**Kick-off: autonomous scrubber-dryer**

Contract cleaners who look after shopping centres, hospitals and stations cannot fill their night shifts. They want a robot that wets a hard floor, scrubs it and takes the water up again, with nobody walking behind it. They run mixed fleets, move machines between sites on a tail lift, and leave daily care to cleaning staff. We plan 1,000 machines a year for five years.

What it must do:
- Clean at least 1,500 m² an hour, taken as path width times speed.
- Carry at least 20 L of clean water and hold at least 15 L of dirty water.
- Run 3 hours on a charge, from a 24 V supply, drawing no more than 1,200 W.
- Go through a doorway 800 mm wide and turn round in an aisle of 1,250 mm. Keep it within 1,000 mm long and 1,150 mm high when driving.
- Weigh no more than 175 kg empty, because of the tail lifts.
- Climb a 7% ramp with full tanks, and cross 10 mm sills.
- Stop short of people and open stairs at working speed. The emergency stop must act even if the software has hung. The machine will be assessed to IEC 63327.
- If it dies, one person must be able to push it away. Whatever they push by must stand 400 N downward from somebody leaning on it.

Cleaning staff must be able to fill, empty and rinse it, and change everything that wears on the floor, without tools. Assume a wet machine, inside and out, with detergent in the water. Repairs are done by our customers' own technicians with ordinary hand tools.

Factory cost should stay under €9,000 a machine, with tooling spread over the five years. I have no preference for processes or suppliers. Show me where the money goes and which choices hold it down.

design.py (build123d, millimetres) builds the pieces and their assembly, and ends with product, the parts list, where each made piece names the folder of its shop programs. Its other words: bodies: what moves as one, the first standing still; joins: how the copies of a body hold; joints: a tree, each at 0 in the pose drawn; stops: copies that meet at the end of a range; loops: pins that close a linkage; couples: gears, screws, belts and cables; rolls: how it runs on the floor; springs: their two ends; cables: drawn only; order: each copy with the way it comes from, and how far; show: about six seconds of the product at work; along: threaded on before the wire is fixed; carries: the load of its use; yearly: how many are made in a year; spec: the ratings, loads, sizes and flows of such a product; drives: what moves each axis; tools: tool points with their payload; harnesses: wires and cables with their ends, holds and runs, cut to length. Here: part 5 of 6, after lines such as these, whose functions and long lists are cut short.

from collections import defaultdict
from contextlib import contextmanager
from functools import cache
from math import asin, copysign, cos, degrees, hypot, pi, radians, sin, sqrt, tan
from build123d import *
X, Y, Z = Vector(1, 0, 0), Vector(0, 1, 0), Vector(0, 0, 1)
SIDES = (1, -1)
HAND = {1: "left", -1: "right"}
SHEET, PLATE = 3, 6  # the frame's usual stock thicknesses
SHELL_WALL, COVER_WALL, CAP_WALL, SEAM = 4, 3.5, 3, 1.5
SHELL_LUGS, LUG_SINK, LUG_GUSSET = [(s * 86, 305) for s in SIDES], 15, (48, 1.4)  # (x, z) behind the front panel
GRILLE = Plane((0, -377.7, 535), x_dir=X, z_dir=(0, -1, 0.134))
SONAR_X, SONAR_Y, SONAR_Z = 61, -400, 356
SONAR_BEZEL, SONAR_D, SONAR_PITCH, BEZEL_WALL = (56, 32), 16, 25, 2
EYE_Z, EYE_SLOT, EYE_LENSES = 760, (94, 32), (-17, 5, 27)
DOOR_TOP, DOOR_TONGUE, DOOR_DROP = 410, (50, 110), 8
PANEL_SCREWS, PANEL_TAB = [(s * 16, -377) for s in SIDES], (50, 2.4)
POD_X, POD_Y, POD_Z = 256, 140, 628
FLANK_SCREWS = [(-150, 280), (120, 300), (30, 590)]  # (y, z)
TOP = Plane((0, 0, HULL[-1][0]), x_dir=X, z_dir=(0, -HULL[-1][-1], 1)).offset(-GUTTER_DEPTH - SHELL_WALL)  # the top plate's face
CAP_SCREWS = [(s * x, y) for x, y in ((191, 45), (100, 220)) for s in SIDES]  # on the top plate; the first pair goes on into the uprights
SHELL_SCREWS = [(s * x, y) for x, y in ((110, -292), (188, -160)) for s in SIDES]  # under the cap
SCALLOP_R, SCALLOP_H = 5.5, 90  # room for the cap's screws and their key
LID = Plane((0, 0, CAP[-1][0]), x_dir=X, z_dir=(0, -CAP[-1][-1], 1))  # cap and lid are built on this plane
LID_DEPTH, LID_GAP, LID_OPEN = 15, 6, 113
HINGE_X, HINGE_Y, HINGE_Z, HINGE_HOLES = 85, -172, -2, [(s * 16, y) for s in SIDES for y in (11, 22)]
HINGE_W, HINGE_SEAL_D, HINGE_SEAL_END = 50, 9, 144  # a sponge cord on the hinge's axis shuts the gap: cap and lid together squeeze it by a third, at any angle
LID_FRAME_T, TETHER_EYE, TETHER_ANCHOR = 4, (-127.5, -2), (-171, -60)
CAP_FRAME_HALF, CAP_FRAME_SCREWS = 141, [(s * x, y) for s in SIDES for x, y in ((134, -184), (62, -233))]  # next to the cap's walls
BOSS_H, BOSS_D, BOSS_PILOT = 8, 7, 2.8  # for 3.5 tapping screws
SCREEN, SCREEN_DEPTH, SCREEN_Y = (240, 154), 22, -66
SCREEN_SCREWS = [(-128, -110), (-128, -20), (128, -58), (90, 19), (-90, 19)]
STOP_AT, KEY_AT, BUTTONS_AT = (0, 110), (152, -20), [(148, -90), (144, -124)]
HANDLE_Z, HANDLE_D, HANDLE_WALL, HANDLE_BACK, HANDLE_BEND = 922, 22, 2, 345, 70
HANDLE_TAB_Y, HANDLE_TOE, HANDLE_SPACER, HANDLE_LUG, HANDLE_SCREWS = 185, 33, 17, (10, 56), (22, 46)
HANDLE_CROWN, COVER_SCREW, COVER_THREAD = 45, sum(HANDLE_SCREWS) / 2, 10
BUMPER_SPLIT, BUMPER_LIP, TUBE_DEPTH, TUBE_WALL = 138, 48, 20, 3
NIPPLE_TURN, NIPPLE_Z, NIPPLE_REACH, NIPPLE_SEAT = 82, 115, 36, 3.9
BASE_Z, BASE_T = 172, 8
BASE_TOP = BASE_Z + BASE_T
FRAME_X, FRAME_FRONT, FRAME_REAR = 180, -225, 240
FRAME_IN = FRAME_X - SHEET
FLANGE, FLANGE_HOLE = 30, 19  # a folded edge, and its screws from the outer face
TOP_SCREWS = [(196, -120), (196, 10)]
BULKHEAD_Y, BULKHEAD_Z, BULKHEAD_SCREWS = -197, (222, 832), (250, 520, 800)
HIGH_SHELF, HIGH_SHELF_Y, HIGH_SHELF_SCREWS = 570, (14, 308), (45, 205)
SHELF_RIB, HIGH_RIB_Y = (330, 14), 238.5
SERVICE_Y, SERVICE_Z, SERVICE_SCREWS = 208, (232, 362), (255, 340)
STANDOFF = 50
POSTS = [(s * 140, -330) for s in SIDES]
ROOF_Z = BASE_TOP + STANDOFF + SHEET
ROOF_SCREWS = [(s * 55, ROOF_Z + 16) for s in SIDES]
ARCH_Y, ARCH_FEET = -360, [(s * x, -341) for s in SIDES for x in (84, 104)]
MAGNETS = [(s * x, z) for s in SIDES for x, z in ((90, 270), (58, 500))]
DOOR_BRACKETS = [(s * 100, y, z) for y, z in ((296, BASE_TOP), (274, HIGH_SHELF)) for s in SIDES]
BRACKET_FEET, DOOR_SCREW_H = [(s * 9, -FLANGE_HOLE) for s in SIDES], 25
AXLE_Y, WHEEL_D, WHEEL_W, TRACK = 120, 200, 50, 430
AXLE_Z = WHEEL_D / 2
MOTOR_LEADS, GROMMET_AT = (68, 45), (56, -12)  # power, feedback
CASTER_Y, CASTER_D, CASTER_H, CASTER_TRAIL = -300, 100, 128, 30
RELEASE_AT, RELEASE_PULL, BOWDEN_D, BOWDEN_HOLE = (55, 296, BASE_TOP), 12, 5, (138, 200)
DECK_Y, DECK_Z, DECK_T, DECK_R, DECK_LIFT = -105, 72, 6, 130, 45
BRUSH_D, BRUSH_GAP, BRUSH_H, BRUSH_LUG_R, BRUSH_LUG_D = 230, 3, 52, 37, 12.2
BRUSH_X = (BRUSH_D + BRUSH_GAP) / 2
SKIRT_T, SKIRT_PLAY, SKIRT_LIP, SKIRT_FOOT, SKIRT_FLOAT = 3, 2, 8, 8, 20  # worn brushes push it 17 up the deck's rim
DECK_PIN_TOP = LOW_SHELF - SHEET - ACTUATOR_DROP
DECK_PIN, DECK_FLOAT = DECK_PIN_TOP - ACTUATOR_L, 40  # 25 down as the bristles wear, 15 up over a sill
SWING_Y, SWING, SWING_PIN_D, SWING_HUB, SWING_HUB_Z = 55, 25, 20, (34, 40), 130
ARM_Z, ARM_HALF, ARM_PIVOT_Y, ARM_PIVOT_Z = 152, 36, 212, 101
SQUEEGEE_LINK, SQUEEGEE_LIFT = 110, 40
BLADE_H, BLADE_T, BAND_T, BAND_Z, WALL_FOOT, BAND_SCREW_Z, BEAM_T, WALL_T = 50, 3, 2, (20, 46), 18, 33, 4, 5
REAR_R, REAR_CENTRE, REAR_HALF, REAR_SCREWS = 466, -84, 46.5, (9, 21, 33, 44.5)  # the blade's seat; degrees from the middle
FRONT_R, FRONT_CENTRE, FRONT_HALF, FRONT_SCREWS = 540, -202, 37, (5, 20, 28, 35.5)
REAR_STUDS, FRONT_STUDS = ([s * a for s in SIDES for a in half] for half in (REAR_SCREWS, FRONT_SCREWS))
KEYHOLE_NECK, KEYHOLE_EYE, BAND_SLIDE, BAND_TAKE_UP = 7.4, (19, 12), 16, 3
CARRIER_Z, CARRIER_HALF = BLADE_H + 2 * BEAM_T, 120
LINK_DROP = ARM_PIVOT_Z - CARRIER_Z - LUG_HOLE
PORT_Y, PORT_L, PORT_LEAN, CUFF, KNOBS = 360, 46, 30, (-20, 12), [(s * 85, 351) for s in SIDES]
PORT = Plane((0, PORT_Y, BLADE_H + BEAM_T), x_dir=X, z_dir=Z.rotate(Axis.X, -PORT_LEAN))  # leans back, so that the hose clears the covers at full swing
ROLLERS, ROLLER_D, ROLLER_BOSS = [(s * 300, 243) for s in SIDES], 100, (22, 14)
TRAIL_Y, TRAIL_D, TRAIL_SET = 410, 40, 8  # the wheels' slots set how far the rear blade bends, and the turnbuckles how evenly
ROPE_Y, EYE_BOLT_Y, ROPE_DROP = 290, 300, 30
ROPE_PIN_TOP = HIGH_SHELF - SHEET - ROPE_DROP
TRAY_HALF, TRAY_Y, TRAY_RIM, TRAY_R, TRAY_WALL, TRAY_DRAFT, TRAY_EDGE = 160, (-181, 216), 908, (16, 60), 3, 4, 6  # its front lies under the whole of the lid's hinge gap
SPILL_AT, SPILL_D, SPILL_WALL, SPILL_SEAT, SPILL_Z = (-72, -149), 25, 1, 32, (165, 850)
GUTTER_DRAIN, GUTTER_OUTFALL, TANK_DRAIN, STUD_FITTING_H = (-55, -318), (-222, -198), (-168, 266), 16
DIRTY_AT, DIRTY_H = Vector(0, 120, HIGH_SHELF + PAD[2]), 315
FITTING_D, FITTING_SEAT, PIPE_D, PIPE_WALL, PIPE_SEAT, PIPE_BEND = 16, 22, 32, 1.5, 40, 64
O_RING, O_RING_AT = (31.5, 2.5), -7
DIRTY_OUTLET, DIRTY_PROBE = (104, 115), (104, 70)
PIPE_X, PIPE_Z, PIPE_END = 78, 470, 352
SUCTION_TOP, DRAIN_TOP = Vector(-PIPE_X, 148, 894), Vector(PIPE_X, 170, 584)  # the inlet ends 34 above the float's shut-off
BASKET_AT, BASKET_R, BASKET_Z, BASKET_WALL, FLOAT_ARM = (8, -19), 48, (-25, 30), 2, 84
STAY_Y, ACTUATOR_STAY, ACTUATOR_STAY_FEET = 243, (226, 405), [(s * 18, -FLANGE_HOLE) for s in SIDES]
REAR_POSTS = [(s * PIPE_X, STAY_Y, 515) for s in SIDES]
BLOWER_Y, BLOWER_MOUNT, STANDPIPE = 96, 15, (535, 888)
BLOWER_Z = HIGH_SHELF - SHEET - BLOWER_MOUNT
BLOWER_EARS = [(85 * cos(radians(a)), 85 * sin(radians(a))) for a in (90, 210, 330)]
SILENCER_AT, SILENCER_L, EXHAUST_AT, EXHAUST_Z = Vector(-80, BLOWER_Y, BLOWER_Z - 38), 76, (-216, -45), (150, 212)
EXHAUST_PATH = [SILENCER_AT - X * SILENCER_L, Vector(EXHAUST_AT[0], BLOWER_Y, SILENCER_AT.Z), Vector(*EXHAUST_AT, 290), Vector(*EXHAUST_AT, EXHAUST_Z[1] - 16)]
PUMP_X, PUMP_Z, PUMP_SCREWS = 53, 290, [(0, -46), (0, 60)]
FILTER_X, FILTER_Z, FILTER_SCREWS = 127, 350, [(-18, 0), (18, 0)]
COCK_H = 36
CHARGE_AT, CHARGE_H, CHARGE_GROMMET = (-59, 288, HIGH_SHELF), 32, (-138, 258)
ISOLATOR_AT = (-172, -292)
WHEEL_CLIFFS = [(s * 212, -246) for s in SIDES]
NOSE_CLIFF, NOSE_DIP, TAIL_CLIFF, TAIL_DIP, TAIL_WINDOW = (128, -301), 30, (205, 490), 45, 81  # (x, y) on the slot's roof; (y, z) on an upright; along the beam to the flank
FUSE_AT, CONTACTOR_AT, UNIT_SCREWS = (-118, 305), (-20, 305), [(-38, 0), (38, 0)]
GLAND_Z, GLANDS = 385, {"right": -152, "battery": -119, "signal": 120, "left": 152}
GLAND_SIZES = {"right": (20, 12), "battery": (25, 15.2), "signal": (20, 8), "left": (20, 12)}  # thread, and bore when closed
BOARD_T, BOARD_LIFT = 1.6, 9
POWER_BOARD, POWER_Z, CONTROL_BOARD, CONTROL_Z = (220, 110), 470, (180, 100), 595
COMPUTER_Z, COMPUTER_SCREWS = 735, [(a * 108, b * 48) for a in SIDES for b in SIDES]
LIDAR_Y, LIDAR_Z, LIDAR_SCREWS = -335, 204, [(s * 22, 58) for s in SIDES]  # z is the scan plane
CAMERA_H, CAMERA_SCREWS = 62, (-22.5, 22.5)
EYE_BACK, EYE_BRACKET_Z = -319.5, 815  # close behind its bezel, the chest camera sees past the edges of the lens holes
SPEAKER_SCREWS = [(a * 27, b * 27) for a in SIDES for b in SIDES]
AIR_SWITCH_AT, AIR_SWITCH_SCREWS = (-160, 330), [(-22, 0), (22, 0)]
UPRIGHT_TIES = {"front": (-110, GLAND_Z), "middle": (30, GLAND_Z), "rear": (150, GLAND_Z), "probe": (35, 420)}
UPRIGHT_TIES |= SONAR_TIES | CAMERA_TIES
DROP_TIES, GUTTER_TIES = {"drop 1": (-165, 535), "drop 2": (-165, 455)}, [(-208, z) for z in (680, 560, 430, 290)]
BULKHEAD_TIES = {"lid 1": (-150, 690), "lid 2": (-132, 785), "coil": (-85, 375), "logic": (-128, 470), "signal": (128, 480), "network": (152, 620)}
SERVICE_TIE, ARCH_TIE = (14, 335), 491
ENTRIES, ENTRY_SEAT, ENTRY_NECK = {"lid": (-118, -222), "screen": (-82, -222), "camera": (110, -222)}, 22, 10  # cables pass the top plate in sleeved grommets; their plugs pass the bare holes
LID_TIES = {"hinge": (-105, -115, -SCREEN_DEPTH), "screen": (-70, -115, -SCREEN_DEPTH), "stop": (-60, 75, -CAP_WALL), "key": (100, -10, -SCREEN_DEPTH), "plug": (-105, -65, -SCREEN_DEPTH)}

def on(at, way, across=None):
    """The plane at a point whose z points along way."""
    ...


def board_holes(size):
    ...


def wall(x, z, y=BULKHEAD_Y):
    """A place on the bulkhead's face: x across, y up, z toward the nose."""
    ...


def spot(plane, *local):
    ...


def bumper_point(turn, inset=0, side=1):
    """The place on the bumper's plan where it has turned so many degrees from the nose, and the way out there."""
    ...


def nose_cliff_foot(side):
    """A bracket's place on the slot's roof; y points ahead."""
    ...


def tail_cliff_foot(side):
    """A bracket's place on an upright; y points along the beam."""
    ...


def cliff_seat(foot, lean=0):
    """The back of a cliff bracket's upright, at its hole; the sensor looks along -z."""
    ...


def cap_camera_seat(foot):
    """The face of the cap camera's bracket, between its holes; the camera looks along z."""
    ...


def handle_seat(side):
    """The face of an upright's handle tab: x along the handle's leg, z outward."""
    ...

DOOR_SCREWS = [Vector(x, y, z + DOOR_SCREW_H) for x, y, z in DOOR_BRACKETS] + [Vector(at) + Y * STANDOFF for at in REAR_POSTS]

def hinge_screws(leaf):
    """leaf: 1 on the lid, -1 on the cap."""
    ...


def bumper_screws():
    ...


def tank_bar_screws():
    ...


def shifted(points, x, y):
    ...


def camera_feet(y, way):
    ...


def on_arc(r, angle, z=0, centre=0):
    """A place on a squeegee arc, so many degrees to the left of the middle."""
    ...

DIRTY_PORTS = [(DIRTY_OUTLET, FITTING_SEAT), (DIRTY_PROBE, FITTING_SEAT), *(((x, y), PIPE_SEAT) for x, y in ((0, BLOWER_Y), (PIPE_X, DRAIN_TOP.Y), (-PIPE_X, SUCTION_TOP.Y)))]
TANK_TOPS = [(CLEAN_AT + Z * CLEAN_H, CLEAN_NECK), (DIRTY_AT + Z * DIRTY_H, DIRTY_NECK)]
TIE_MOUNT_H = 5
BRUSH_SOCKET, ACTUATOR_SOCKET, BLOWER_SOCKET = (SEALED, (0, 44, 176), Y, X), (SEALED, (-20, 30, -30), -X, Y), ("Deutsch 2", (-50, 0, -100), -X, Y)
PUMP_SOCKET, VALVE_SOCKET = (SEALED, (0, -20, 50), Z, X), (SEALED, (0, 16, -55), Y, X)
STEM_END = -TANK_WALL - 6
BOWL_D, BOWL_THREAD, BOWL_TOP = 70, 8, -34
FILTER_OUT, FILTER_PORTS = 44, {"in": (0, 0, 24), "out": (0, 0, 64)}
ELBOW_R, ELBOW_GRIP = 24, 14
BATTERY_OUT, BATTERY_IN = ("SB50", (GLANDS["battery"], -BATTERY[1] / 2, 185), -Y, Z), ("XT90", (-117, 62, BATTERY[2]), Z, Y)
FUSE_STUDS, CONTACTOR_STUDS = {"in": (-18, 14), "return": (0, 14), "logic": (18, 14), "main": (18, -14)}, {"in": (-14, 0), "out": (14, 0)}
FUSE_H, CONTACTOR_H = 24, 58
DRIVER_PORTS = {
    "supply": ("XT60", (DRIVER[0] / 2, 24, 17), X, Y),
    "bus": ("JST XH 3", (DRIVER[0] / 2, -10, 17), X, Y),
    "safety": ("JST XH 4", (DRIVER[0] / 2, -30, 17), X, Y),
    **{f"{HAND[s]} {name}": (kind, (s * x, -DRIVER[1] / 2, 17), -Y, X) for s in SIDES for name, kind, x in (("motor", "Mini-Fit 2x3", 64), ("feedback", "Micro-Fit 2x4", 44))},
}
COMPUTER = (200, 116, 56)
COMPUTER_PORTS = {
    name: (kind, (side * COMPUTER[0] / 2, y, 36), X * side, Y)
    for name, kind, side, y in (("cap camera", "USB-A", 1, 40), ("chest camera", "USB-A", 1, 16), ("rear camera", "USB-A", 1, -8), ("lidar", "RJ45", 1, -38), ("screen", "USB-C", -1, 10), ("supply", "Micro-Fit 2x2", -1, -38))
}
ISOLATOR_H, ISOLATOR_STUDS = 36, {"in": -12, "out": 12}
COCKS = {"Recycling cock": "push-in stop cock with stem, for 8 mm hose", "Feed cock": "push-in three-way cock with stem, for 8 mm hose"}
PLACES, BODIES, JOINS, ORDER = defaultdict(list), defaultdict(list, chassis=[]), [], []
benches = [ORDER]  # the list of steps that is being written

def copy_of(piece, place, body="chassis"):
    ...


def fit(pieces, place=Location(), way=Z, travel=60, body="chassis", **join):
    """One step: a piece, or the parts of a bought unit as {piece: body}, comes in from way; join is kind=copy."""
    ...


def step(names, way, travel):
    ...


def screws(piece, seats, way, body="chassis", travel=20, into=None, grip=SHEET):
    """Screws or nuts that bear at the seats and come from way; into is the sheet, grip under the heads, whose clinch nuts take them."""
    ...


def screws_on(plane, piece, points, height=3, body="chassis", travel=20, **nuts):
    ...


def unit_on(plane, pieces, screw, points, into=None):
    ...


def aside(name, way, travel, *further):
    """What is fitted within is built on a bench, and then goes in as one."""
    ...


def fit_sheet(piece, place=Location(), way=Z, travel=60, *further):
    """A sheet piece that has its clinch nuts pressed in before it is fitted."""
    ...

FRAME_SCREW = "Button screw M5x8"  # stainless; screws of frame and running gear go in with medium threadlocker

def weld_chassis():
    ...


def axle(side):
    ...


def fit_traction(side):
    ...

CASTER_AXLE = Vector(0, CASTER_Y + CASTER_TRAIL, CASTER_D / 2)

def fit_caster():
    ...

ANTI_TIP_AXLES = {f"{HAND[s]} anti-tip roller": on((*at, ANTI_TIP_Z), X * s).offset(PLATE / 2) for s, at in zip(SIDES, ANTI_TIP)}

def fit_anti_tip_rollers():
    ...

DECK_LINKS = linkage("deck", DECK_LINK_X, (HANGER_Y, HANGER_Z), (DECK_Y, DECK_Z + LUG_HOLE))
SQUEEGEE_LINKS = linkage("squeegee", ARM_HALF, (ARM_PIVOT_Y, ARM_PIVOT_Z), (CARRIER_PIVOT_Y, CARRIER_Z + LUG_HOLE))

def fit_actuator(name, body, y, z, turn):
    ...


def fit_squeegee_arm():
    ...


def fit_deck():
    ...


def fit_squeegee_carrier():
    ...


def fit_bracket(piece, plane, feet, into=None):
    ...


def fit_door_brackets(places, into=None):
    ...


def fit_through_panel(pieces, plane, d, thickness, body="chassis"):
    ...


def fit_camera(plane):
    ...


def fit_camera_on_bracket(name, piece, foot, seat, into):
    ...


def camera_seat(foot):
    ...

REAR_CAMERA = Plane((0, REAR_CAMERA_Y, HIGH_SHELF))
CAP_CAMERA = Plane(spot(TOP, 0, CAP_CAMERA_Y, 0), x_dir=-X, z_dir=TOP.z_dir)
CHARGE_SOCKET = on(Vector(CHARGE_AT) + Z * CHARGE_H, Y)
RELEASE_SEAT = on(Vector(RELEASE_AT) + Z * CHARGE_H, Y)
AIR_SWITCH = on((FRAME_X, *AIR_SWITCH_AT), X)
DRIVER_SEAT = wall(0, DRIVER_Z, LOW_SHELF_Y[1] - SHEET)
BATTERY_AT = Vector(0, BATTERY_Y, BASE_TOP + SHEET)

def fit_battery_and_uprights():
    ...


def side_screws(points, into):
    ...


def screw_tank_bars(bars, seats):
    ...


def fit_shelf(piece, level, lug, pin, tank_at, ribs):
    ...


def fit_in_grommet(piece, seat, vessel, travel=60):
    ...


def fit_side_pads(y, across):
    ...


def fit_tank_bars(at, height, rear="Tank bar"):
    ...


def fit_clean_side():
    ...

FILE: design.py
def fit_dirty_side():
    under = HIGH_SHELF - SHEET
    fit_side_pads(DIRTY_AT.Y, Z)
    with aside("recovery unit", Y, 380):
        shelf = fit_shelf("High shelf", HIGH_SHELF, "Rope lug", (ROPE_Y, ROPE_PIN_TOP), DIRTY_AT, [(HIGH_RIB_Y, Z)])
        ears = shifted(BLOWER_EARS, 0, BLOWER_Y)
        for x, y in ears:
            fit("Rubber mount", Pos(x, y, BLOWER_Z), -Z)
        screws(FRAME_SCREW, [(x, y, HIGH_SHELF) for x, y in ears], Z)
        fit_actuator("squeegee", "chassis", ROPE_Y, ROPE_PIN_TOP, 180)
        stay = fit("Actuator stay", way=-Z, travel=150)
        screws(FRAME_SCREW, [(x, y, under - SHEET) for x, y in shifted(ACTUATOR_STAY_FEET, 0, ACTUATOR_STAY[0])], -Z, into=shelf)
        fit("Pipe grommet", on((0, ROPE_Y, ACTUATOR_STAY[1]), -Z), -Z, 150, press=stay)
        fit("Lead grommet", Pos(*CHARGE_GROMMET, HIGH_SHELF), snap=shelf)
        pipes = []
        for side, piece in ((1, "Drain pipe"), (-1, "Suction pipe")):
            x = side * PIPE_X
            with aside(piece.lower(), -Z, 345):
                stay = fit_sheet("Pipe stay", Pos(x, STAY_Y, under) * Rot(Y=180))
                grommet = fit("Pipe grommet", on((x, STAY_Y, PIPE_Z), Y), Y, 30, press=stay)
                pipes.append(fit(piece, Pos(x, 0), -Y, 140, press=grommet))
            screws_on(Plane((x, STAY_Y, under)), FRAME_SCREW, BRACKET_FEET, into=stay)
        fit_door_brackets(DOOR_BRACKETS[2:], shelf)
        fit_bracket("Socket bracket", Plane(CHARGE_AT), BRACKET_FEET, shelf)
        fit_through_panel("Charging socket", CHARGE_SOCKET, 22, SHEET)
        fit("Socket cap", CHARGE_SOCKET, Y, 20, press="Charging socket-1")
        fit_camera_on_bracket("rear camera", "Camera bracket", REAR_CAMERA, camera_seat, shelf)
        with aside("recovery tank", Z, 345):  # its belly covers the screws of stays and brackets
            vessel = fit("Recovery tank", Pos(DIRTY_AT))
            seals = [fit("Pipe grommet", on((*at, DIRTY_AT.Z), -Z), -Z, press=vessel) for at, d in DIRTY_PORTS if d == PIPE_SEAT]
            fit_in_grommet("Tank elbow", on((*DIRTY_OUTLET, DIRTY_AT.Z), -Z, -X), vessel)
            fit("Intake strainer", Pos(*DIRTY_OUTLET, DIRTY_AT.Z - STEM_END), Z, 360, press="Tank elbow-2")
            fit_in_grommet("Level probe", on((*DIRTY_PROBE, DIRTY_AT.Z), -Z), vessel, 300)
            bars = fit_tank_bars(DIRTY_AT, DIRTY_H, "Tank hoop")
        JOINS.extend([pipe, seal, "press"] for pipe, seal in zip(pipes, seals[1:]))
        standpipe = fit("Standpipe", Pos(0, BLOWER_Y), -Z, 345, press=seals[0])
        with aside("float valve", Z, 150):
            valve = fit("Float valve", Pos(0, BLOWER_Y, STANDPIPE[1]))
            JOINS.append([fit("O-ring", Pos(0, BLOWER_Y, STANDPIPE[1] + O_RING_AT), -Z, 90, press=valve), standpipe, "press"])
        with aside("blower", -Z, 60):
            blower = fit("Blower", Pos(0, BLOWER_Y, BLOWER_Z))
            fit("Pipe grommet", Pos(0, BLOWER_Y, BLOWER_Z), press=blower)
            with aside("silencer", -X, 60):
                outlet = on(SILENCER_AT, -X, Y)
                cuff = fit("Silencer", outlet, -X, press=blower)
                fit("Silencer clamp", outlet.offset(7), X, 30, clamp=cuff)
        screws(FRAME_SCREW, [(x, y, BLOWER_Z - 3) for x, y in ears], -Z)
    side_screws([(y, HIGH_SHELF - FLANGE_HOLE) for y in HIGH_SHELF_SCREWS], shelf)
    screw_tank_bars(bars, tank_bar_screws()[2:])


VESSELS = ("Clean tank-1", "Recovery tank-1")


def fit_spill_tray():
    tray = fit("Spill tray", travel=100)
    for (top, _), collar, vessel in zip(TANK_TOPS, ("Filler collar", "Tank collar"), VESSELS):
        fit(collar, Pos(top + Z * TRAY_WALL), glue=tray, press=vessel)
    seal = fit("Spill grommet", Pos(*SPILL_AT, TANK_TOPS[0][0].Z + TRAY_WALL), press=VESSELS[0])
    JOINS.append([fit("Spill pipe", Pos(*SPILL_AT), travel=750, press=seal), "Spill grommet-1", "press"])


def fit_exhaust():
    seal = fit("Pipe grommet", Pos(*EXHAUST_AT, BASE_TOP), press="Base plate-1")
    with aside("exhaust hose", -X, 80):
        hose = fit("Exhaust hose", press="Silencer-1")
        for at, way in ((EXHAUST_PATH[0], X), (EXHAUST_PATH[-1], -Z)):
            fit("Hose clamp", on(at - way * 8, way, Z if way == X else Y), way, 30, clamp=hose)
    JOINS.append([fit("Exhaust pipe", Pos(*EXHAUST_AT), -Z, 42, press=seal), hose, "press"])


def service_seat(x, z):
    return on((x, SERVICE_Y, z), Y, -X)


def cock_seat(side):
    """On a filter's inlet, its handle turned toward the door."""
    return Plane(spot(service_seat(side * FILTER_X, FILTER_Z), *FILTER_PORTS["in"]), x_dir=(1, side, 0), z_dir=Z)


def fit_service_plate():
    with aside("pumps and filters", Y, 150):
        plate = fit_sheet("Service plate", service_seat(0, 0).offset(-SHEET))
        for side, cock in zip(SIDES, COCKS):  # left: the recycling loop; right: the feed
            unit_on(service_seat(side * PUMP_X, PUMP_Z), "Pump", "Cap screw M4x8", PUMP_SCREWS, plate)
            seat = service_seat(side * FILTER_X, FILTER_Z)
            step([head := copy_of("Filter head", seat), copy_of("Filter bowl", on(spot(seat, 0, BOWL_TOP, FILTER_OUT), -Z))], Y, 30)
            screws_on(seat, "Cap screw M4x8", FILTER_SCREWS, into=plate)
            fit({cock: "chassis", f"{cock} handle": cock.lower()}, cock_seat(side), travel=30, press=head)
    side_screws([(SERVICE_Y - SHEET + FLANGE_HOLE, z) for z in SERVICE_SCREWS], plate)


def fit_electrics():
    with aside("electrics", -Y, 220):
        tray = fit_sheet("Bulkhead", wall(0, 0).offset(-SHEET))
        for piece, size, z in (("Power board", POWER_BOARD, POWER_Z), ("Control board", CONTROL_BOARD, CONTROL_Z)):
            for u, v in board_holes(size):
                fit("Board standoff", wall(u, z + v).offset(-SHEET), Y, 20, press=tray)
            fit(piece, wall(0, z).offset(BOARD_LIFT), -Y)
            screws_on(wall(0, z), "Cap screw M3x8", board_holes(size), BOARD_LIFT + BOARD_T)
        for name, x in GLANDS.items():
            fit_through_panel(f"{name.title()} gland", wall(x, GLAND_Z), GLAND_SIZES[name][0], SHEET)
        unit_on(wall(*FUSE_AT), "Fuse block", FRAME_SCREW, UNIT_SCREWS, tray)
        unit_on(wall(*CONTACTOR_AT), "Contactor", FRAME_SCREW, UNIT_SCREWS, tray)
        unit_on(wall(0, COMPUTER_Z), "Computer", "Cap screw M4x8", COMPUTER_SCREWS, tray)
        screws("Antenna", [spot(wall(0, COMPUTER_Z), s * 70, COMPUTER[1] / 2, 34) for s in SIDES], Z)
        with aside("chest camera", -Y, 40):
            fit("Camera arm")
            fit_camera(wall(0, EYE_Z, EYE_BACK))
        screws_on(wall(0, EYE_BRACKET_Z), FRAME_SCREW, [(x, 0) for x in CAMERA_SCREWS], into=tray)
    side_screws([(BULKHEAD_Y + SHEET - FLANGE_HOLE, z) for z in BULKHEAD_SCREWS], tray)
    unit_on(AIR_SWITCH, "Air switch", "Cap screw M4x8", AIR_SWITCH_SCREWS, "Left upright-1")
    for side in SIDES:
        fit_bracket("Tail cliff bracket", tail_cliff_foot(side), BRACKET_FEET, f"{HAND[side].title()} upright-1")
        fit_cliff_sensor("tail", side)
    top = fit_sheet("Top plate", TOP, TOP.z_dir)
    for side in SIDES:
        screws_on(TOP, FRAME_SCREW, [(side * x, y) for x, y in TOP_SCREWS], 0, into=f"{HAND[side].title()} upright-1")
    fit_camera_on_bracket("cap camera", "Cap camera bracket", CAP_CAMERA, cap_camera_seat, top)
    for at, piece in zip(ENTRIES.values(), ("Riser grommet", "USB grommet", "USB grommet")):
        fit(piece, TOP.location * Pos(*at), TOP.z_dir, 20, press=top)
    screws("Stud fitting", [spot(TOP, *GUTTER_DRAIN, -SHEET)], -TOP.z_dir)
    for y, z in GUTTER_TIES:
        fit("Tie mount", on((-FRAME_X, y, z), -X), -X, 20, glue="Right upright-1")


CLIFF_SEATS = {
    **{("nose", s): cliff_seat(nose_cliff_foot(s), NOSE_DIP) for s in SIDES},
    **{("wheel", s): Plane((*at, ROOF_Z)) for s, at in zip(SIDES, WHEEL_CLIFFS)},
    **{("tail", s): cliff_seat(tail_cliff_foot(s)) for s in SIDES},
}
cliff_sensors = {}  # the copy at each seat


def fit_cliff_sensor(*where):
    seat = CLIFF_SEATS[where]
    cliff_sensors[where] = fit("Cliff sensor", seat, seat.z_dir, 20)
    screws("Panel nut M12", [seat.origin], seat.z_dir, travel=45)
    screws("Panel nut M12", [seat.offset(-SHEET).origin], -seat.z_dir, travel=8)


def fit_bumper_and_lidar():
    with aside("air bumper", -Y, 450):
        carrier = fit("Bumper carrier")
        for at, out in bumper_screws():
            fit("Bumper tab", Plane(at + Z * BASE_Z, x_dir=out.cross(Z), z_dir=Z), weld=carrier)
        at, out = bumper_point(NIPPLE_TURN, TUBE_DEPTH + SHEET)
        tube = fit("Bumper tube", way=-Y, travel=450, glue=carrier)
        fit("Bumper apron", way=-Z, travel=30, glue=carrier)  # primed contact adhesive
        fit("Air nipple", on(at + Z * NIPPLE_Z, -out), -out, 20, press=tube)
    fit("Bumper cover", way=Z, travel=60)
    screws("Button screw M5x20", [at + Z * (BASE_TOP + COVER_WALL) for at, _ in bumper_screws()], Z)
    screws("Standoff", [(x, y, BASE_TOP) for x, y in POSTS], Z)
    roof = Plane.XY.offset(ROOF_Z)
    with aside("slot roof", Z, 4, -Y * 220):
        sheet = fit_sheet("Slot roof", roof)
        fit_bracket("Lidar bracket", Plane((0, LIDAR_Y + 30, ROOF_Z), x_dir=-X, z_dir=Z), camera_feet(0, 1), sheet)
        fit("Lidar", Pos(0, LIDAR_Y, LIDAR_Z))
        screws("Cap screw M3x8", [(x, LIDAR_Y + 30 + SHEET, LIDAR_Z + z) for x, z in LIDAR_SCREWS], Y)
        fit_sheet("Panel arch")
        screws_on(roof, FRAME_SCREW, ARCH_FEET, into=sheet)
        unit_on(wall(0, GRILLE.origin.Z, ARCH_Y), "Loudspeaker", "Cap screw M3x8", SPEAKER_SCREWS)
        fit("Isolator", Pos(*ISOLATOR_AT, ROOF_Z))
        screws("Panel nut M22", [(*ISOLATOR_AT, ROOF_Z - SHEET)], -Z)
        for side in SIDES:
            fit_bracket("Nose cliff bracket", nose_cliff_foot(side), BRACKET_FEET, sheet)
            fit_cliff_sensor("nose", side)
            fit_cliff_sensor("wheel", side)
    screws_on(roof, FRAME_SCREW, POSTS, 0)
    screws_on(wall(0, 0), FRAME_SCREW, ROOF_SCREWS, into="Bulkhead-1")


def side_sonar(side):
    return on((side * (POD_X + 0.5), POD_Y, POD_Z), X * side, Z)


def front_sonar(side):
    return wall(side * SONAR_X, SONAR_Z, SONAR_Y).offset(4 - BEZEL_WALL)


def fit_covers():
    for side in SIDES:
        out = X * side
        screws("Standoff", [(side * FRAME_X, y, z) for y, z in FLANK_SCREWS], out, into=f"{HAND[side].title()} upright-1", grip=0)
        with aside(f"{HAND[side]} flank", out, 170):
            flank = fit(f"{HAND[side].title()} flank")
            fit("Side sonar", side_sonar(side), -out, 40, glue=flank)  # silicone, as the front ones
        screws("Button screw M5x10", [(side * (FRAME_X + STANDOFF + 3), y, z) for y, z in FLANK_SCREWS], out, travel=60)
    for n, at in enumerate(REAR_POSTS, 1):
        screws("Standoff", [at], Y, into=f"Pipe stay-{n}", grip=0)
    fit("Rear panel", way=Y, travel=100)
    screws("Button screw M5x10", [at + Y * 3 for at in DOOR_SCREWS[4:]], Y, travel=50)
    for n in (3, 4):
        screws("Button screw M5x10", [DOOR_SCREWS[n - 1] + Y * 3], Y, travel=50, into=f"Door bracket-{n}")
    benches[-1].append({"put": [copy_of("Rear door", Location())], "path": [-Z * DOOR_DROP, Y * 100]})
    for n in (1, 2):
        screws("Thumb screw", [DOOR_SCREWS[n - 1] + Y * 3], Y, travel=50, into=f"Door bracket-{n}")
    with aside("shell", Z, 800):
        shell = fit("Shell")
        fit("Camera bezel", way=-Y, travel=20, glue=shell)
    screws_on(TOP, "Button screw M4x12", SHELL_SCREWS, SHELL_WALL, travel=40, into="Top plate-1", grip=SHELL_WALL)
    screws("Button screw M5x10", [(x, ARCH_Y - 3, z) for x, z in SHELL_LUGS], -Y, travel=50, into="Panel arch-1")
    seats = [(handle_seat(side), s) for side in SIDES for s in HANDLE_SCREWS]
    for seat, s in seats:
        fit("Handle spacer", seat.location * Pos(s, 0), seat.z_dir, 30)
    with aside("handle", Y, 120):
        tube = fit("Handle")
        for seat in map(handle_seat, SIDES):
            fit("Handle lug", seat.offset(HANDLE_SPACER), -seat.x_dir, weld=tube)
    for seat, s in seats:
        screws_on(seat, "Button screw M6x50", [(s, 0)], HANDLE_SPACER + HANDLE_D, travel=60)
    for side in SIDES:
        fit(f"{HAND[side].title()} handle cover", way=handle_seat(side).z_dir)
        screws_on(handle_seat(side), "Button screw M4x12", [(COVER_SCREW, 0)], HANDLE_CROWN)
    with aside("front panel", -Y, 80):
        panel = fit("Front panel")
        fit("Grille", GRILLE, GRILLE.z_dir, 20, glue=panel)
        for side in SIDES:
            bezel = fit("Sonar bezel", wall(side * SONAR_X, SONAR_Z, SONAR_Y), Y, 30, glue=panel)
            fit("Front sonar", front_sonar(side), Y, 30, glue=bezel)
        for x, z in MAGNETS:
            fit("Magnet", wall(x, z, ARCH_Y), Y, 20, glue=panel, magnet="Panel arch-1")
    screws("Button screw M4x12", [(x, y, ROOF_Z - SHEET - PANEL_TAB[1] + 0.05) for x, y in PANEL_SCREWS], -Z, into="Slot roof-1", grip=PANEL_TAB[1] - 0.05)
    for side, piece, pipe in ((-1, "Suction elbow", "Suction pipe-1"), (1, "Drain hose", "Drain pipe-1")):
        with aside(piece.lower(), Y, 60):
            cuff = fit(piece, Pos(side * PIPE_X, PIPE_END, PIPE_Z) * Rot(Y=90 - 90 * side), Y, press=pipe)
            fit("Hose clamp", on((side * PIPE_X, PIPE_END - ELBOW_GRIP / 2, PIPE_Z), Y), -Y, 30, clamp=cuff)
    with aside("debris basket", Z, 90):
        basket = fit("Debris basket", Pos(SUCTION_TOP))
        JOINS.append([fit("Pipe grommet", on(SUCTION_TOP + Z * BASKET_Z[0], -Z), -Z, press=basket), "Suction pipe-1", "press"])
    fit("Basket lid", Pos(SUCTION_TOP + Vector(*BASKET_AT, BASKET_Z[1])), rests=basket)
    for (top, neck), piece, gasket, vessel in zip(TANK_TOPS, ("Filler cap", "Tank cover"), ("Filler gasket", "Tank gasket"), VESSELS):
        mouth = Pos(top + Z * neck[2])
        with aside(piece.lower(), Z, 80):
            cover = fit(piece, mouth)
            fit(gasket, mouth, -Z, 30, glue=cover, press=vessel)


def on_lid(x, y, z=0):
    return Plane(spot(LID, x, y, z), x_dir=X, z_dir=LID.z_dir)


def fit_cap_and_lid():
    down, seat = -LID.z_dir, -CAP_WALL - BOSS_H - 2
    with aside("cap", Z, 150):
        cap = fit("Cap", LID)
        fit("Cap window", LID, -LID.y_dir, 15, glue=cap)
        with aside("lid", -down, 60):
            fit("Lid", LID, body="lid")
            fit({"Screen": "lid", "Screen glass": "lid"}, on_lid(0, SCREEN_Y), down)
            screws("Tapping screw", [spot(LID, x, y, seat) for x, y in SCREEN_SCREWS[3:]], down, "lid")
            fit_through_panel({"Stop switch": "lid", "Stop button": "lid"}, on_lid(*STOP_AT), 22, CAP_WALL, "lid")
            fit_through_panel({"Key switch": "lid", "Switch key": "lid", "Key ring": "lid"}, on_lid(*KEY_AT), 22, CAP_WALL, "lid")
            for at in BUTTONS_AT:
                fit_through_panel("Push button", on_lid(*at), 19, CAP_WALL, "lid")
            for at in LID_TIES.values():
                fit("Tie mount", on(spot(LID, *at), down), down, 20, "lid", glue="Lid-1" if at[2] == -CAP_WALL else "Screen-1")
        for side in SIDES:
            fit({"Hinge base": "chassis", "Hinge leaf": "lid"}, on_lid(side * HINGE_X, HINGE_Y, HINGE_Z), down, 30)
        for piece, x, way in (("Hinge seal", HINGE_W / 2 - HINGE_X, X), *(("Hinge end seal", s * (HINGE_X + HINGE_W / 2), X * s) for s in SIDES)):
            fit(piece, on(spot(LID, x, HINGE_Y, HINGE_Z), way), -down, 20, glue=cap)
        fit("Cap frame", LID.offset(seat), down, 30)
        screws("Long tapping screw", [spot(LID, x, y, seat - LID_FRAME_T) for x, y in hinge_screws(-1) + CAP_FRAME_SCREWS], down)
        fit("Lid frame", LID.offset(seat), down, body="lid")
        screws("Long tapping screw", [spot(LID, x, y, seat - LID_FRAME_T) for x, y in hinge_screws(1) + SCREEN_SCREWS[:3]], down, "lid")
    stack = SHELL_WALL + CAP_WALL
    for side, at in zip(SIDES, CAP_SCREWS):
        screws_on(TOP, "Button screw M4x16", [at], stack, travel=SCALLOP_H, into=f"{HAND[side].title()} upright-1", grip=stack + SHEET)
    screws_on(TOP, "Button screw M4x16", CAP_SCREWS[2:], stack, travel=SCALLOP_H, into="Top plate-1", grip=stack)


def roller_axle(x, y):
    return Vector(x, y, BLADE_H + BEAM_T + ROLLER_BOSS[1])


LATCH_AT = on_arc(REAR_R + BLADE_T + BAND_T, 0, BAND_SCREW_Z, REAR_CENTRE)


def slide_on_studs(r, centre, side):
    """The band just put goes over the studs' heads, and then slides home along its arc."""
    benches[-1][-1]["turn"] = {"at": (0, centre, 0), "axis": Z, "angle": -side * degrees(BAND_SLIDE / r)}


def fit_tools():
    rear, front, body = Pos(0, REAR_CENTRE), Pos(0, FRONT_CENTRE), "squeegee"
    with aside("squeegee", -Z, 110):
        beam = fit("Squeegee beam", Pos(Z=BLADE_H), body=body)
        port = fit("Suction port", PORT, body=body, weld=beam)
        fit("Rear wall", rear, -Z, body=body, weld=beam)
        fit("Front wall", front, -Z, body=body, weld=beam)
        for x, y in ROLLERS:
            fit("Roller boss", Pos(x, y, BLADE_H + BEAM_T), body=body, weld=beam)
        for x, y in KNOBS:
            fit("Weld nut", on((x, y, BLADE_H), -Z), -Z, body=body, weld=beam)
        fit("Rear blade", rear, Y, body=body)
        fit("Front blade", front, -Y, body=body)
        for r, centre, angles, way in ((REAR_R, REAR_CENTRE, REAR_STUDS, 1), (FRONT_R, FRONT_CENTRE, FRONT_STUDS, -1)):
            for angle in angles:
                screws("Band stud", [on_arc(r, angle, BAND_SCREW_Z, centre)], on_arc(way, angle), body)
        fit("Front band", front, -Y, body=body)
        slide_on_studs(FRONT_R, FRONT_CENTRE, 1)
        screws("Band screw", [on_arc(FRONT_R, 0, BAND_SCREW_Z, FRONT_CENTRE)], -Y, body)
        for side, at, catch in ((1, rear, {"Toggle latch": body, "Latch loop": body}), (-1, rear * Pos(Z=sum(BAND_Z)) * Rot(Y=180), "Latch keeper")):
            with aside(f"{HAND[side]} rear band", on_arc(1, side * REAR_HALF / 2), 60):
                fit(catch, Pos(LATCH_AT), Y, body=body, weld=fit("Rear band", at, body=body))  # spot welds
            slide_on_studs(REAR_R, REAR_CENTRE, side)
        for side, at in zip(SIDES, ROLLERS):
            fit("Guide roller", Pos(roller_axle(*at) + Z * 8), body=f"{HAND[side]} guide roller")
        screws("Roller screw", [roller_axle(*at) for at in ROLLERS], Z, body, 40)
    screws("Star knob", [(x, y, CARRIER_Z) for x, y in KNOBS], Z, body)
    fit("Suction cuff", PORT.offset(PORT_L + CUFF[0]), PORT.z_dir, 30, body, press=port)
    for side in SIDES:
        brush = f"{HAND[side]} brush"
        disc, plate, tufts = fit({"Brush block": brush, "Catch plate": brush, "Bristles": brush}, Pos(side * BRUSH_X, DECK_Y, BRUSH_H), -Z, 70)
        JOINS.append([tufts, disc, "press"])
        JOINS.extend([plate, name, "magnet"] for name in BODIES[brush] if name.startswith("Magnet"))


weld_chassis()
fit_squeegee_arm()
for hand in SIDES:
    fit_traction(hand)
fit_caster()
fit_anti_tip_rollers()
fit_deck()
fit_squeegee_carrier()
fit_battery_and_uprights()
fit_clean_side()
fit_service_plate()
fit_dirty_side()
fit_exhaust()
fit_spill_tray()
fit_electrics()
fit_bumper_and_lidar()
fit_covers()
fit_cap_and_lid()
fit_tools()


# ======== Motion ========


def hinge(name, parent, child, at, axis=X, **words):
    return {"name": name, "type": "hinge", "on": parent, "moves": child, "at": at, "axis": axis, **words}


def actuator_joints(name, y, z, stroke):
    # Once the tool is on the floor its rod runs on out, 25 in the deck's slots and 55 on the squeegee's rope; the range is the lift alone
    return [
        hinge(f"{name} actuator pivot", "chassis", f"{name} actuator", (0, y, z)),
        {"name": f"{name} lift", "type": "slide", "on": f"{name} actuator", "moves": f"{name} rod", "at": (0, y, z - 150), "axis": Z, "range": [0, stroke]},
    ]


LINK_SWEEP = degrees(asin(LINK_DROP / SQUEEGEE_LINK) + asin((SQUEEGEE_LIFT - LINK_DROP) / SQUEEGEE_LINK))
JOINTS = [
    *(hinge(f"{HAND[s]} wheel", "chassis", f"{HAND[s]} wheel", (s * TRACK / 2, AXLE_Y, AXLE_Z)) for s in SIDES),
    hinge("caster swivel", "chassis", "caster fork", (0, CASTER_Y, CASTER_H - 15), Z),
    hinge("caster wheel", "caster fork", "caster wheel", CASTER_AXLE),
    *(hinge(body, "chassis", body, face.origin) for body, face in ANTI_TIP_AXLES.items()),
    *actuator_joints("deck", DECK_Y, DECK_PIN_TOP, DECK_LIFT),
    *(hinge(body, "chassis", body, front) for body, _, front, _ in DECK_LINKS),
    hinge("deck pivot", DECK_LINKS[0][0], "deck", DECK_LINKS[0][3]),
    {"name": "skirt float", "type": "slide", "on": "deck", "moves": "skirt", "at": (0, DECK_Y, DECK_Z), "axis": Z, "range": [0, SKIRT_FLOAT], "lifts_off": True},
    *(hinge(f"{HAND[s]} brush", "deck", f"{HAND[s]} brush", (s * BRUSH_X, DECK_Y, DECK_Z), Z) for s in SIDES),
    hinge("squeegee swing", "chassis", "swing arm", (0, SWING_Y, ARM_Z), Z, range=[-SWING, SWING]),
    {"name": "squeegee lift", "type": "slide", "on": "chassis", "moves": "squeegee rod", "at": (0, ROPE_Y, ROPE_PIN_TOP - 150), "axis": Z, "range": [0, SQUEEGEE_LIFT]},
    *(hinge(body, "swing arm", body, front) for body, _, front, _ in SQUEEGEE_LINKS),
    hinge("squeegee pivot", SQUEEGEE_LINKS[0][0], "squeegee", SQUEEGEE_LINKS[0][3]),
    *(hinge(f"{HAND[s]} guide roller", "squeegee", f"{HAND[s]} guide roller", roller_axle(*at), Z) for s, at in zip(SIDES, ROLLERS)),
    *(hinge(f"{HAND[s]} trail wheel", "squeegee", f"{HAND[s]} trail wheel", (s * CARRIER_HALF, TRAIL_Y, TRAIL_D / 2)) for s in SIDES),
    hinge("lid", "chassis", "lid", spot(LID, 0, HINGE_Y, HINGE_Z), range=[0, LID_OPEN], holds_by=["Hinge base-1", "Hinge leaf-1"]),
    {"name": "brake release", "type": "slide", "on": "chassis", "moves": "release knob", "at": RELEASE_SEAT.origin, "axis": Y, "range": [0, RELEASE_PULL], "holds_by": ["Release barrel-1", "Release knob-1"]},
    # Both cocks shut at 90; the feed cock drains the clean tank at 180
    *(hinge(cock.lower(), "chassis", cock.lower(), spot(cock_seat(s), 0, 0, COCK_H / 2), cock_seat(s).y_dir, range=[0, turn], holds_by=[f"{cock}-1", f"{cock} handle-1"]) for s, cock, turn in zip(SIDES, COCKS, (90, 180))),
]
LOOPS = [
    {"between": ["deck rod", "deck"], "at": (0, DECK_Y, DECK_PIN), "axis": X},  # the pin at the top of its slots
    *({"between": [body, "deck"], "at": rear, "axis": X} for body, _, _, rear in DECK_LINKS[1:]),
    *({"between": [body, "squeegee"], "at": rear, "axis": X} for body, _, _, rear in SQUEEGEE_LINKS[1:]),
]
# Wheels: 0.6 N m x 25 x 0.85, and twice that at the driver's 15 A. Brushes: 0.48 N m x 11 x 0.85.
DRIVES = [
    *({"joint": f"{HAND[s]} wheel", "by": [f"Traction gearmotor-{n}", f"Traction output-{n}"], "rated": 12.5, "peak": 25, "speed": 573, "brake": True} for n, s in enumerate(SIDES, 1)),
    *({"joint": f"{HAND[s]} brush", "by": [f"Brush gearmotor-{n}", f"Brush shaft-{n}"], "rated": 4.5, "peak": 9, "speed": 1620} for n, s in enumerate(SIDES, 1)),
    *({"joint": f"{name} lift", "by": [f"Actuator-{n}", f"Actuator rod-{n}"], "rated": 750, "peak": 900, "speed": 15, "brake": True} for n, name in enumerate(("deck", "squeegee"), 1)),
]


# ======== Wiring and hoses ========

# The nets on each plug of the two boards, from pin 1 onward
RIBBON = ["GND", "BLOWER", "BRUSH_L", "BRUSH_R", "FEED", "RECYCLE", "VALVE", "DECK_1", "DECK_2", "SQUEEGEE_1", "SQUEEGEE_2", "BLOWER_I", "BRUSH_L_I", "BRUSH_R_I", "BUS_V", "GND"]

PLUGS = {
    "Power": {
        "J1": ["+24V"], "J2": ["GND"], "J3": ["GND", "TRACTION"], "J4": ["BLOWER_N", "BLOWER_P"], "J5": ["BRUSH_L_P", "BRUSH_L_N"], "J6": ["BRUSH_R_P", "BRUSH_R_N"],
        "J7": ["DECK_A", "DECK_B"], "J8": ["SQUEEGEE_A", "SQUEEGEE_B"], "J9": ["AUX", "FEED_N", "AUX", "VALVE_N"], "J10": ["AUX", "RECYCLE_N"], "J11": ["GND", "COIL_P"], "J12": RIBBON, "J13": ["RETURN"],
    },
    "Control": {
        "J1": ["LOGIC", "GND"], "J2": ["LOGIC", "VSW", "VSW", "ARMED", "STOP", "GND", "START", "GND", "MODE", "GND"], "J3": ["COIL_P", "COIL_N", "MIRROR", "GND", "COIL_P"], "J4": ["VSW", "GND", "CANH", "CANL"],
        "J5": ["VSW", "GND"], "J6": ["CANH", "CANL", "GND", "+5V", "CLEAN", "GND", "+5V", "DIRTY", "GND", "CANH", "CANL", "GND"],
        "J7": ["+5V", "PING", "ECHO_1", "GND", "BUMPER", "GND", "+5V", "CLIFF_1", "GND", "+5V", "CLIFF_2", "GND", "+5V", "CLIFF_5", "GND"],
        "J8": ["+5V", "PING", "ECHO_2", "GND", "CHARGING", "GND", "+5V", "CLIFF_3", "GND", "+5V", "CLIFF_4", "GND", "+5V", "CLIFF_6", "GND"],
        "J9": ["+5V", "PING", "ECHO_3", "GND", "+5V", "PING", "ECHO_4", "GND", "SPEAKER_A", "SPEAKER_B"], "J10": RIBBON,
        "J11": ["SAFE", "GND", "SAFE", "SAFE"],  # the brakes' supply and return, and the two torque-off inputs
    },
}


def board_plug(board, ref, **words):
    return {"board": f"{board} board-1", "ref": ref, **words}


def end(copy, by, at, out, **words):
    return {"on": copy, "by": by, "at": at, "out": out, **words}


def plug(copy, seat, port, **words):
    """The plug in one of a bought unit's sockets."""
    kind, at, out, row = port
    turn = lambda way: seat.from_local_coords(way) - seat.origin
    return end(copy, kind, spot(seat, *at), turn(out), row=turn(row), **words)


def unit_plug(piece, n, port):
    return plug(f"{piece}-{n}", Plane(PLACES[piece][n - 1]), port, keyed="each branch is labelled")


def colour(net):
    if net == "GND" or net.endswith(("_N", "_B")):
        return "black"
    if net in ("AUX", "VSW", "+5V", "LOGIC", "TRACTION", "ARMED", "SAFE") or net.endswith(("_P", "_A")):
        return "red"
    return {"CANH": "yellow", "CANL": "green", "PING": "blue"}.get(net, "white")


def leads(board, ref, size, **units):
    """Wires from a plug's pins in turn; each unit is (count, amps)."""
    pins = [(f"{unit}.{k + 1}", amps) for unit, (count, amps) in units.items() for k in range(count)]
    return [[net, f"{ref}.{pin}", to, f"{size} {colour(net)}", amps] for pin, (net, (to, amps)) in enumerate(zip(PLUGS[board][ref], pins), 1)]


def crossed(a, b):
    """A DC motor's two wires, changed over at its plug: the right brush turns against the left, and both sweep to the middle in front."""
    return [[*a[:2], b[2], *a[3:]], [*b[:2], a[2], *b[3:]]]


def gland(name):
    return {"by": f"{name.title()} gland-1", "at": spot(wall(GLANDS[name], GLAND_Z), 0, 0, 7), "along": Y}


def upright_tie(side, name, off):
    """off: from the sheet to the bundle's middle, inward if negative."""
    return {"tie": f"{HAND[side].title()} upright-1", "at": (side * ((FRAME_X if off > 0 else FRAME_IN) + off), *UPRIGHT_TIES[name]), "along": Y}


def bulkhead_tie(name, off):
    return {"tie": "Bulkhead-1", "at": spot(wall(*BULKHEAD_TIES[name]), 0, 0, off), "along": Z}


def lid_tie(name, off):
    x, y, z = LID_TIES[name]
    return {"tie": f"Tie mount-{len(GUTTER_TIES) + list(LID_TIES).index(name) + 1}", "at": spot(LID, x, y, z - TIE_MOUNT_H - off), "along": LID.y_dir, "after": "@cap"}


def entry(name, grommet):
    return {"by": grommet, "at": spot(TOP, *ENTRIES[name], 2), "along": TOP.z_dir}


def braid(*via):
    return {"via": list(via), "cover": "braid"}


def harness(name, after, ends, runs, holds=None, **content):
    return {"name": name, "after": after, "ends": ends, "holds": holds or {}, "runs": runs, **content}


def cable(name, after, kind, d, a, b, run, holds=None, **words):
    """One ready-made cable or hose."""
    return harness(name, after, {"a": a, "b": b}, [["a", *run, "b"]], holds, cables=[{"kind": kind, "d": d, "from": "a", "to": "b", **words}])


def cores(nets, colours, amps):
    return [[net, str(pin), str(pin), shade, current] for pin, (net, shade, current) in enumerate(zip(nets, colours.split(), amps), 1)]


def fuse_stud(name, out):
    return end("Fuse block-1", "ring M6", spot(wall(*FUSE_AT), *FUSE_STUDS[name], FUSE_H + 7), out, row=-Y)


def contactor_stud(name, out):
    return end("Contactor-1", "ring M6", spot(wall(*CONTACTOR_AT), *CONTACTOR_STUDS[name], CONTACTOR_H), out, row=-Y)


def isolator_stud(name):
    return end("Isolator-1", "ring M6", Vector(*ISOLATOR_AT, ROOF_Z + ISOLATOR_H) + X * ISOLATOR_STUDS[name], Y, row=Z)


FRAME_DONE, FRONT_DONE, HEAVY = "@electrics", "@slot roof", "16 mm2 silicone"


def supply_harnesses():
    battery = Plane(BATTERY_AT)
    return [
        harness("Charging lead", "@recovery unit", {"pack": plug("Battery-1", battery, BATTERY_IN), "socket": end("Charging socket-1", "solder", spot(CHARGE_SOCKET, 0, 3, -20), -Y, row=X, pitch=8)},
                [["pack", 295, (*CHARGE_GROMMET, HIGH_SHELF), "socket"]], wires=[["GND", "pack.1", "socket.1", "6 mm2 silicone black", 30], ["CHARGE", "pack.2", "socket.2", "6 mm2 silicone red", 30]]),
        harness("Battery lead", FRONT_DONE, {"pack": plug("Battery-1", battery, BATTERY_OUT), "isolator": isolator_stud("in") | {"fitted_in_place": True}, "J2": board_plug("Power", "J2", by="ring M5", out=-Z, fitted_in_place=True)},
                [["pack", 205, "gland"], ["gland", 195, (-140, -255, 365), (-175, -245, 310), "isolator"], ["gland", 140, (-95, -255, 385), "J2"]], {"gland": gland("battery")},
                wires=[["BATTERY", "pack.1", "isolator.1", f"{HEAVY} red", 50], ["GND", "pack.2", "J2.1", f"{HEAVY} black", 50]]),
        harness("Isolator link", FRONT_DONE, {"isolator": isolator_stud("out"), "fuse": fuse_stud("in", -Z)}, [["isolator", 74, "fuse"]], wires=[["SWITCHED", "isolator.1", "fuse.1", f"{HEAVY} red", 50]]),
        harness("Fuse link", FRAME_DONE, {"fuse": fuse_stud("main", X + Z / 5), "contactor": contactor_stud("in", -X - Z / 5)}, [["fuse", 57, "contactor"]], wires=[["FUSED", "fuse.1", "contactor.1", f"{HEAVY} red", 47]]),
        harness("Contactor link", FRAME_DONE, {"contactor": contactor_stud("out", Z), "J1": board_plug("Power", "J1", by="ring M5", out=-Z)}, [["contactor", 118, "J1"]], wires=[["+24V", "contactor.1", "J1.1", f"{HEAVY} red", 47]]),
        harness("Return link", FRAME_DONE, {"fuse": fuse_stud("return", Z), "J13": board_plug("Power", "J13", by="ring M5", out=-Z)}, [["fuse", 270, (-95, -275, 362), (0, -275, 368), "J13"]],
                wires=[["RETURN", "fuse.1", "J13.1", "3.3 mm2 silicone red", 15]]),
        harness("Logic supply", FRAME_DONE,
                {"fuse": fuse_stud("logic", Z), "coil": end("Contactor-1", "lead", spot(wall(*CONTACTOR_AT), 0, 26, 16), Z), "ground": board_plug("Power", "J11", keyed="too short to reach another socket"), "J1": board_plug("Control", "J1"), "J3": board_plug("Control", "J3")},
                [["fuse", 65, "low"], ["coil", 100, (-60, -204, 350), "low"], braid("low", 110, "tie"), ["tie", 140, (-115, -235, 545), "J1"], ["tie", 135, (-105, -228, 535), "J3"], ["tie", 160, (-100, -245, 520), "ground"]],
                {"low": bulkhead_tie("coil", 2.9), "tie": bulkhead_tie("logic", 2.9)},
                wires=[["LOGIC", "fuse.1", "J1.1", "AWG20 red", 3.5], ["GND", "ground.1", "J1.2", "AWG20 black", 3.5], *leads("Control", "J3", "AWG22", coil=(4, 0.3)), ["COIL_P", "J3.5", "ground.2", "AWG22 red", 0.1]]),
        cable("Board ribbon", FRAME_DONE, "ribbon 16-way", 1, board_plug("Power", "J12", exit=Z), board_plug("Control", "J10", exit=-Z), [35]),
        harness("Computer lead", FRAME_DONE, {"J4": board_plug("Control", "J4"), "computer": plug("Computer-1", wall(0, COMPUTER_Z), COMPUTER_PORTS["supply"])},
                [{"via": ["J4", 155, (-100, -245, 630), (-128, -235, 675), "computer"], "cover": "twisted"}], wires=leads("Control", "J4", "AWG20", computer=(4, 1.9))),
    ]


def power_loom(side, refs, ends, runs, wires, **holds):
    """From the power board through a gland and along an upright, to that side's brush motor and pump, and to what else it serves."""
    n = SIDES.index(side) + 1
    ends |= {ref: board_plug("Power", ref, fitted_in_place=True) for ref in refs}
    ends |= {"brush": unit_plug("Brush gearmotor", n, BRUSH_SOCKET), "pump": unit_plug("Pump", n, PUMP_SOCKET)}
    holds |= {"fan": {"at": (side * 145, -262, 425), "along": Z}, "gland": gland(HAND[side]), "front": upright_tie(side, "front", -6.5), "middle": upright_tie(side, "middle", -4.5), "rear": upright_tie(side, "rear", -3.5)}
    holds["plate"] = {"tie": "Service plate-1", "at": (side * SERVICE_TIE[0], SERVICE_Y + 2.5, SERVICE_TIE[1]), "along": Z}
    runs += [[ref, length, "fan"] for ref, length in zip(refs, (115, 85, 75, 75))] + [braid("fan", 78, "gland"), braid("gland", 100, "front"), braid("front", 143, "middle"), braid("middle", 123, "rear")]
    runs += [braid("front", 235, (side * 160, -45, 365), (side * 150, 0, 305), "brush"), ["plate", 145, (side * 18, 245, 290), (side * 28, 285, 272), "pump"]]
    return harness(f"{HAND[side].title()} loom", FRAME_DONE, ends, runs, holds, wires=wires)


def power_looms():
    light, size_12 = "0.75 mm2 silicone", {"amps": 25, "mm2": 4}  # the blower's plug is a Deutsch DTP
    left = power_loom(
        1, ("J3", "J5", "J8", "J10"), {"driver": plug("Traction driver-1", DRIVER_SEAT, DRIVER_PORTS["supply"]), "lift": unit_plug("Actuator", 2, ACTUATOR_SOCKET)},
        [["front", 150, (145, -30, 372), "driver"], braid("rear", 175, (150, 208, 378), "fork"), ["fork", 165, (48, 235, 410), (62, 260, 470), "lift"], ["fork", 60, "plate"]],
        [*leads("Power", "J3", "3.3 mm2 silicone", driver=(2, 15)), *leads("Power", "J5", "AWG16 silicone", brush=(2, 6.3)), *leads("Power", "J8", light, lift=(2, 2)), *leads("Power", "J10", light, pump=(2, 0.7))],
        fork={"at": (50, 214, 375), "along": X})
    right = power_loom(
        -1, ("J4", "J6", "J7", "J9"),
        {"blower": unit_plug("Blower", 1, BLOWER_SOCKET) | size_12, "lift": unit_plug("Actuator", 1, ACTUATOR_SOCKET), "valve": unit_plug("Solenoid valve", 1, VALVE_SOCKET)},
        [["middle", 170, (-160, 75, 420), (-120, 96, 452), "blower"], ["front", 175, (-160, -75, 362), (-100, -72, 349), "lift"], ["front", 210, (-160, -85, 372), (-80, -70, 380), "valve"], braid("rear", 235, (-150, 208, 378), (-40, 214, 372), "plate")],
        [*leads("Power", "J4", "3.3 mm2 silicone", blower=(2, 13.3)), *crossed(*leads("Power", "J6", "AWG16 silicone", brush=(2, 6.3))), *leads("Power", "J7", light, lift=(2, 2)), *leads("Power", "J9", light, pump=(2, 0.7), valve=(2, 0.3))])
    return [left, right]


def motor_cables(side):
    at, motor, hand = axle(side), f"Traction gearmotor-{SIDES.index(side) + 1}", HAND[side]
    kinds = (
        ("motor", "5x1 cable", 7.7, 6, cores(["U", "V", "W", "BRAKE_P", "BRAKE_N"], "brown black grey red blue", [7.5] * 3 + [0.4] * 2)),
        ("feedback", "7x0.14 screened cable", 5.2, -6, cores(["+5V", "GND", "HALL_U", "HALL_V", "HALL_W", "A", "B"], "red black yellow green blue white grey", [0.05] * 7)),
    )
    return [cable(f"{hand.title()} {name} cable", "@low shelf", kind, d, end(motor, "lead", spot(at, 48, 0, z), at.x_dir), plug("Traction driver-1", DRIVER_SEAT, DRIVER_PORTS[f"{hand} {name}"], keyed="each reaches only its own side"),
                  [230, (side * (GROMMET_AT[0] + shift), GROMMET_AT[1] + 3, BASE_TOP)], cores=wires) for z, (name, kind, d, shift, wires) in zip(MOTOR_LEADS, kinds)]
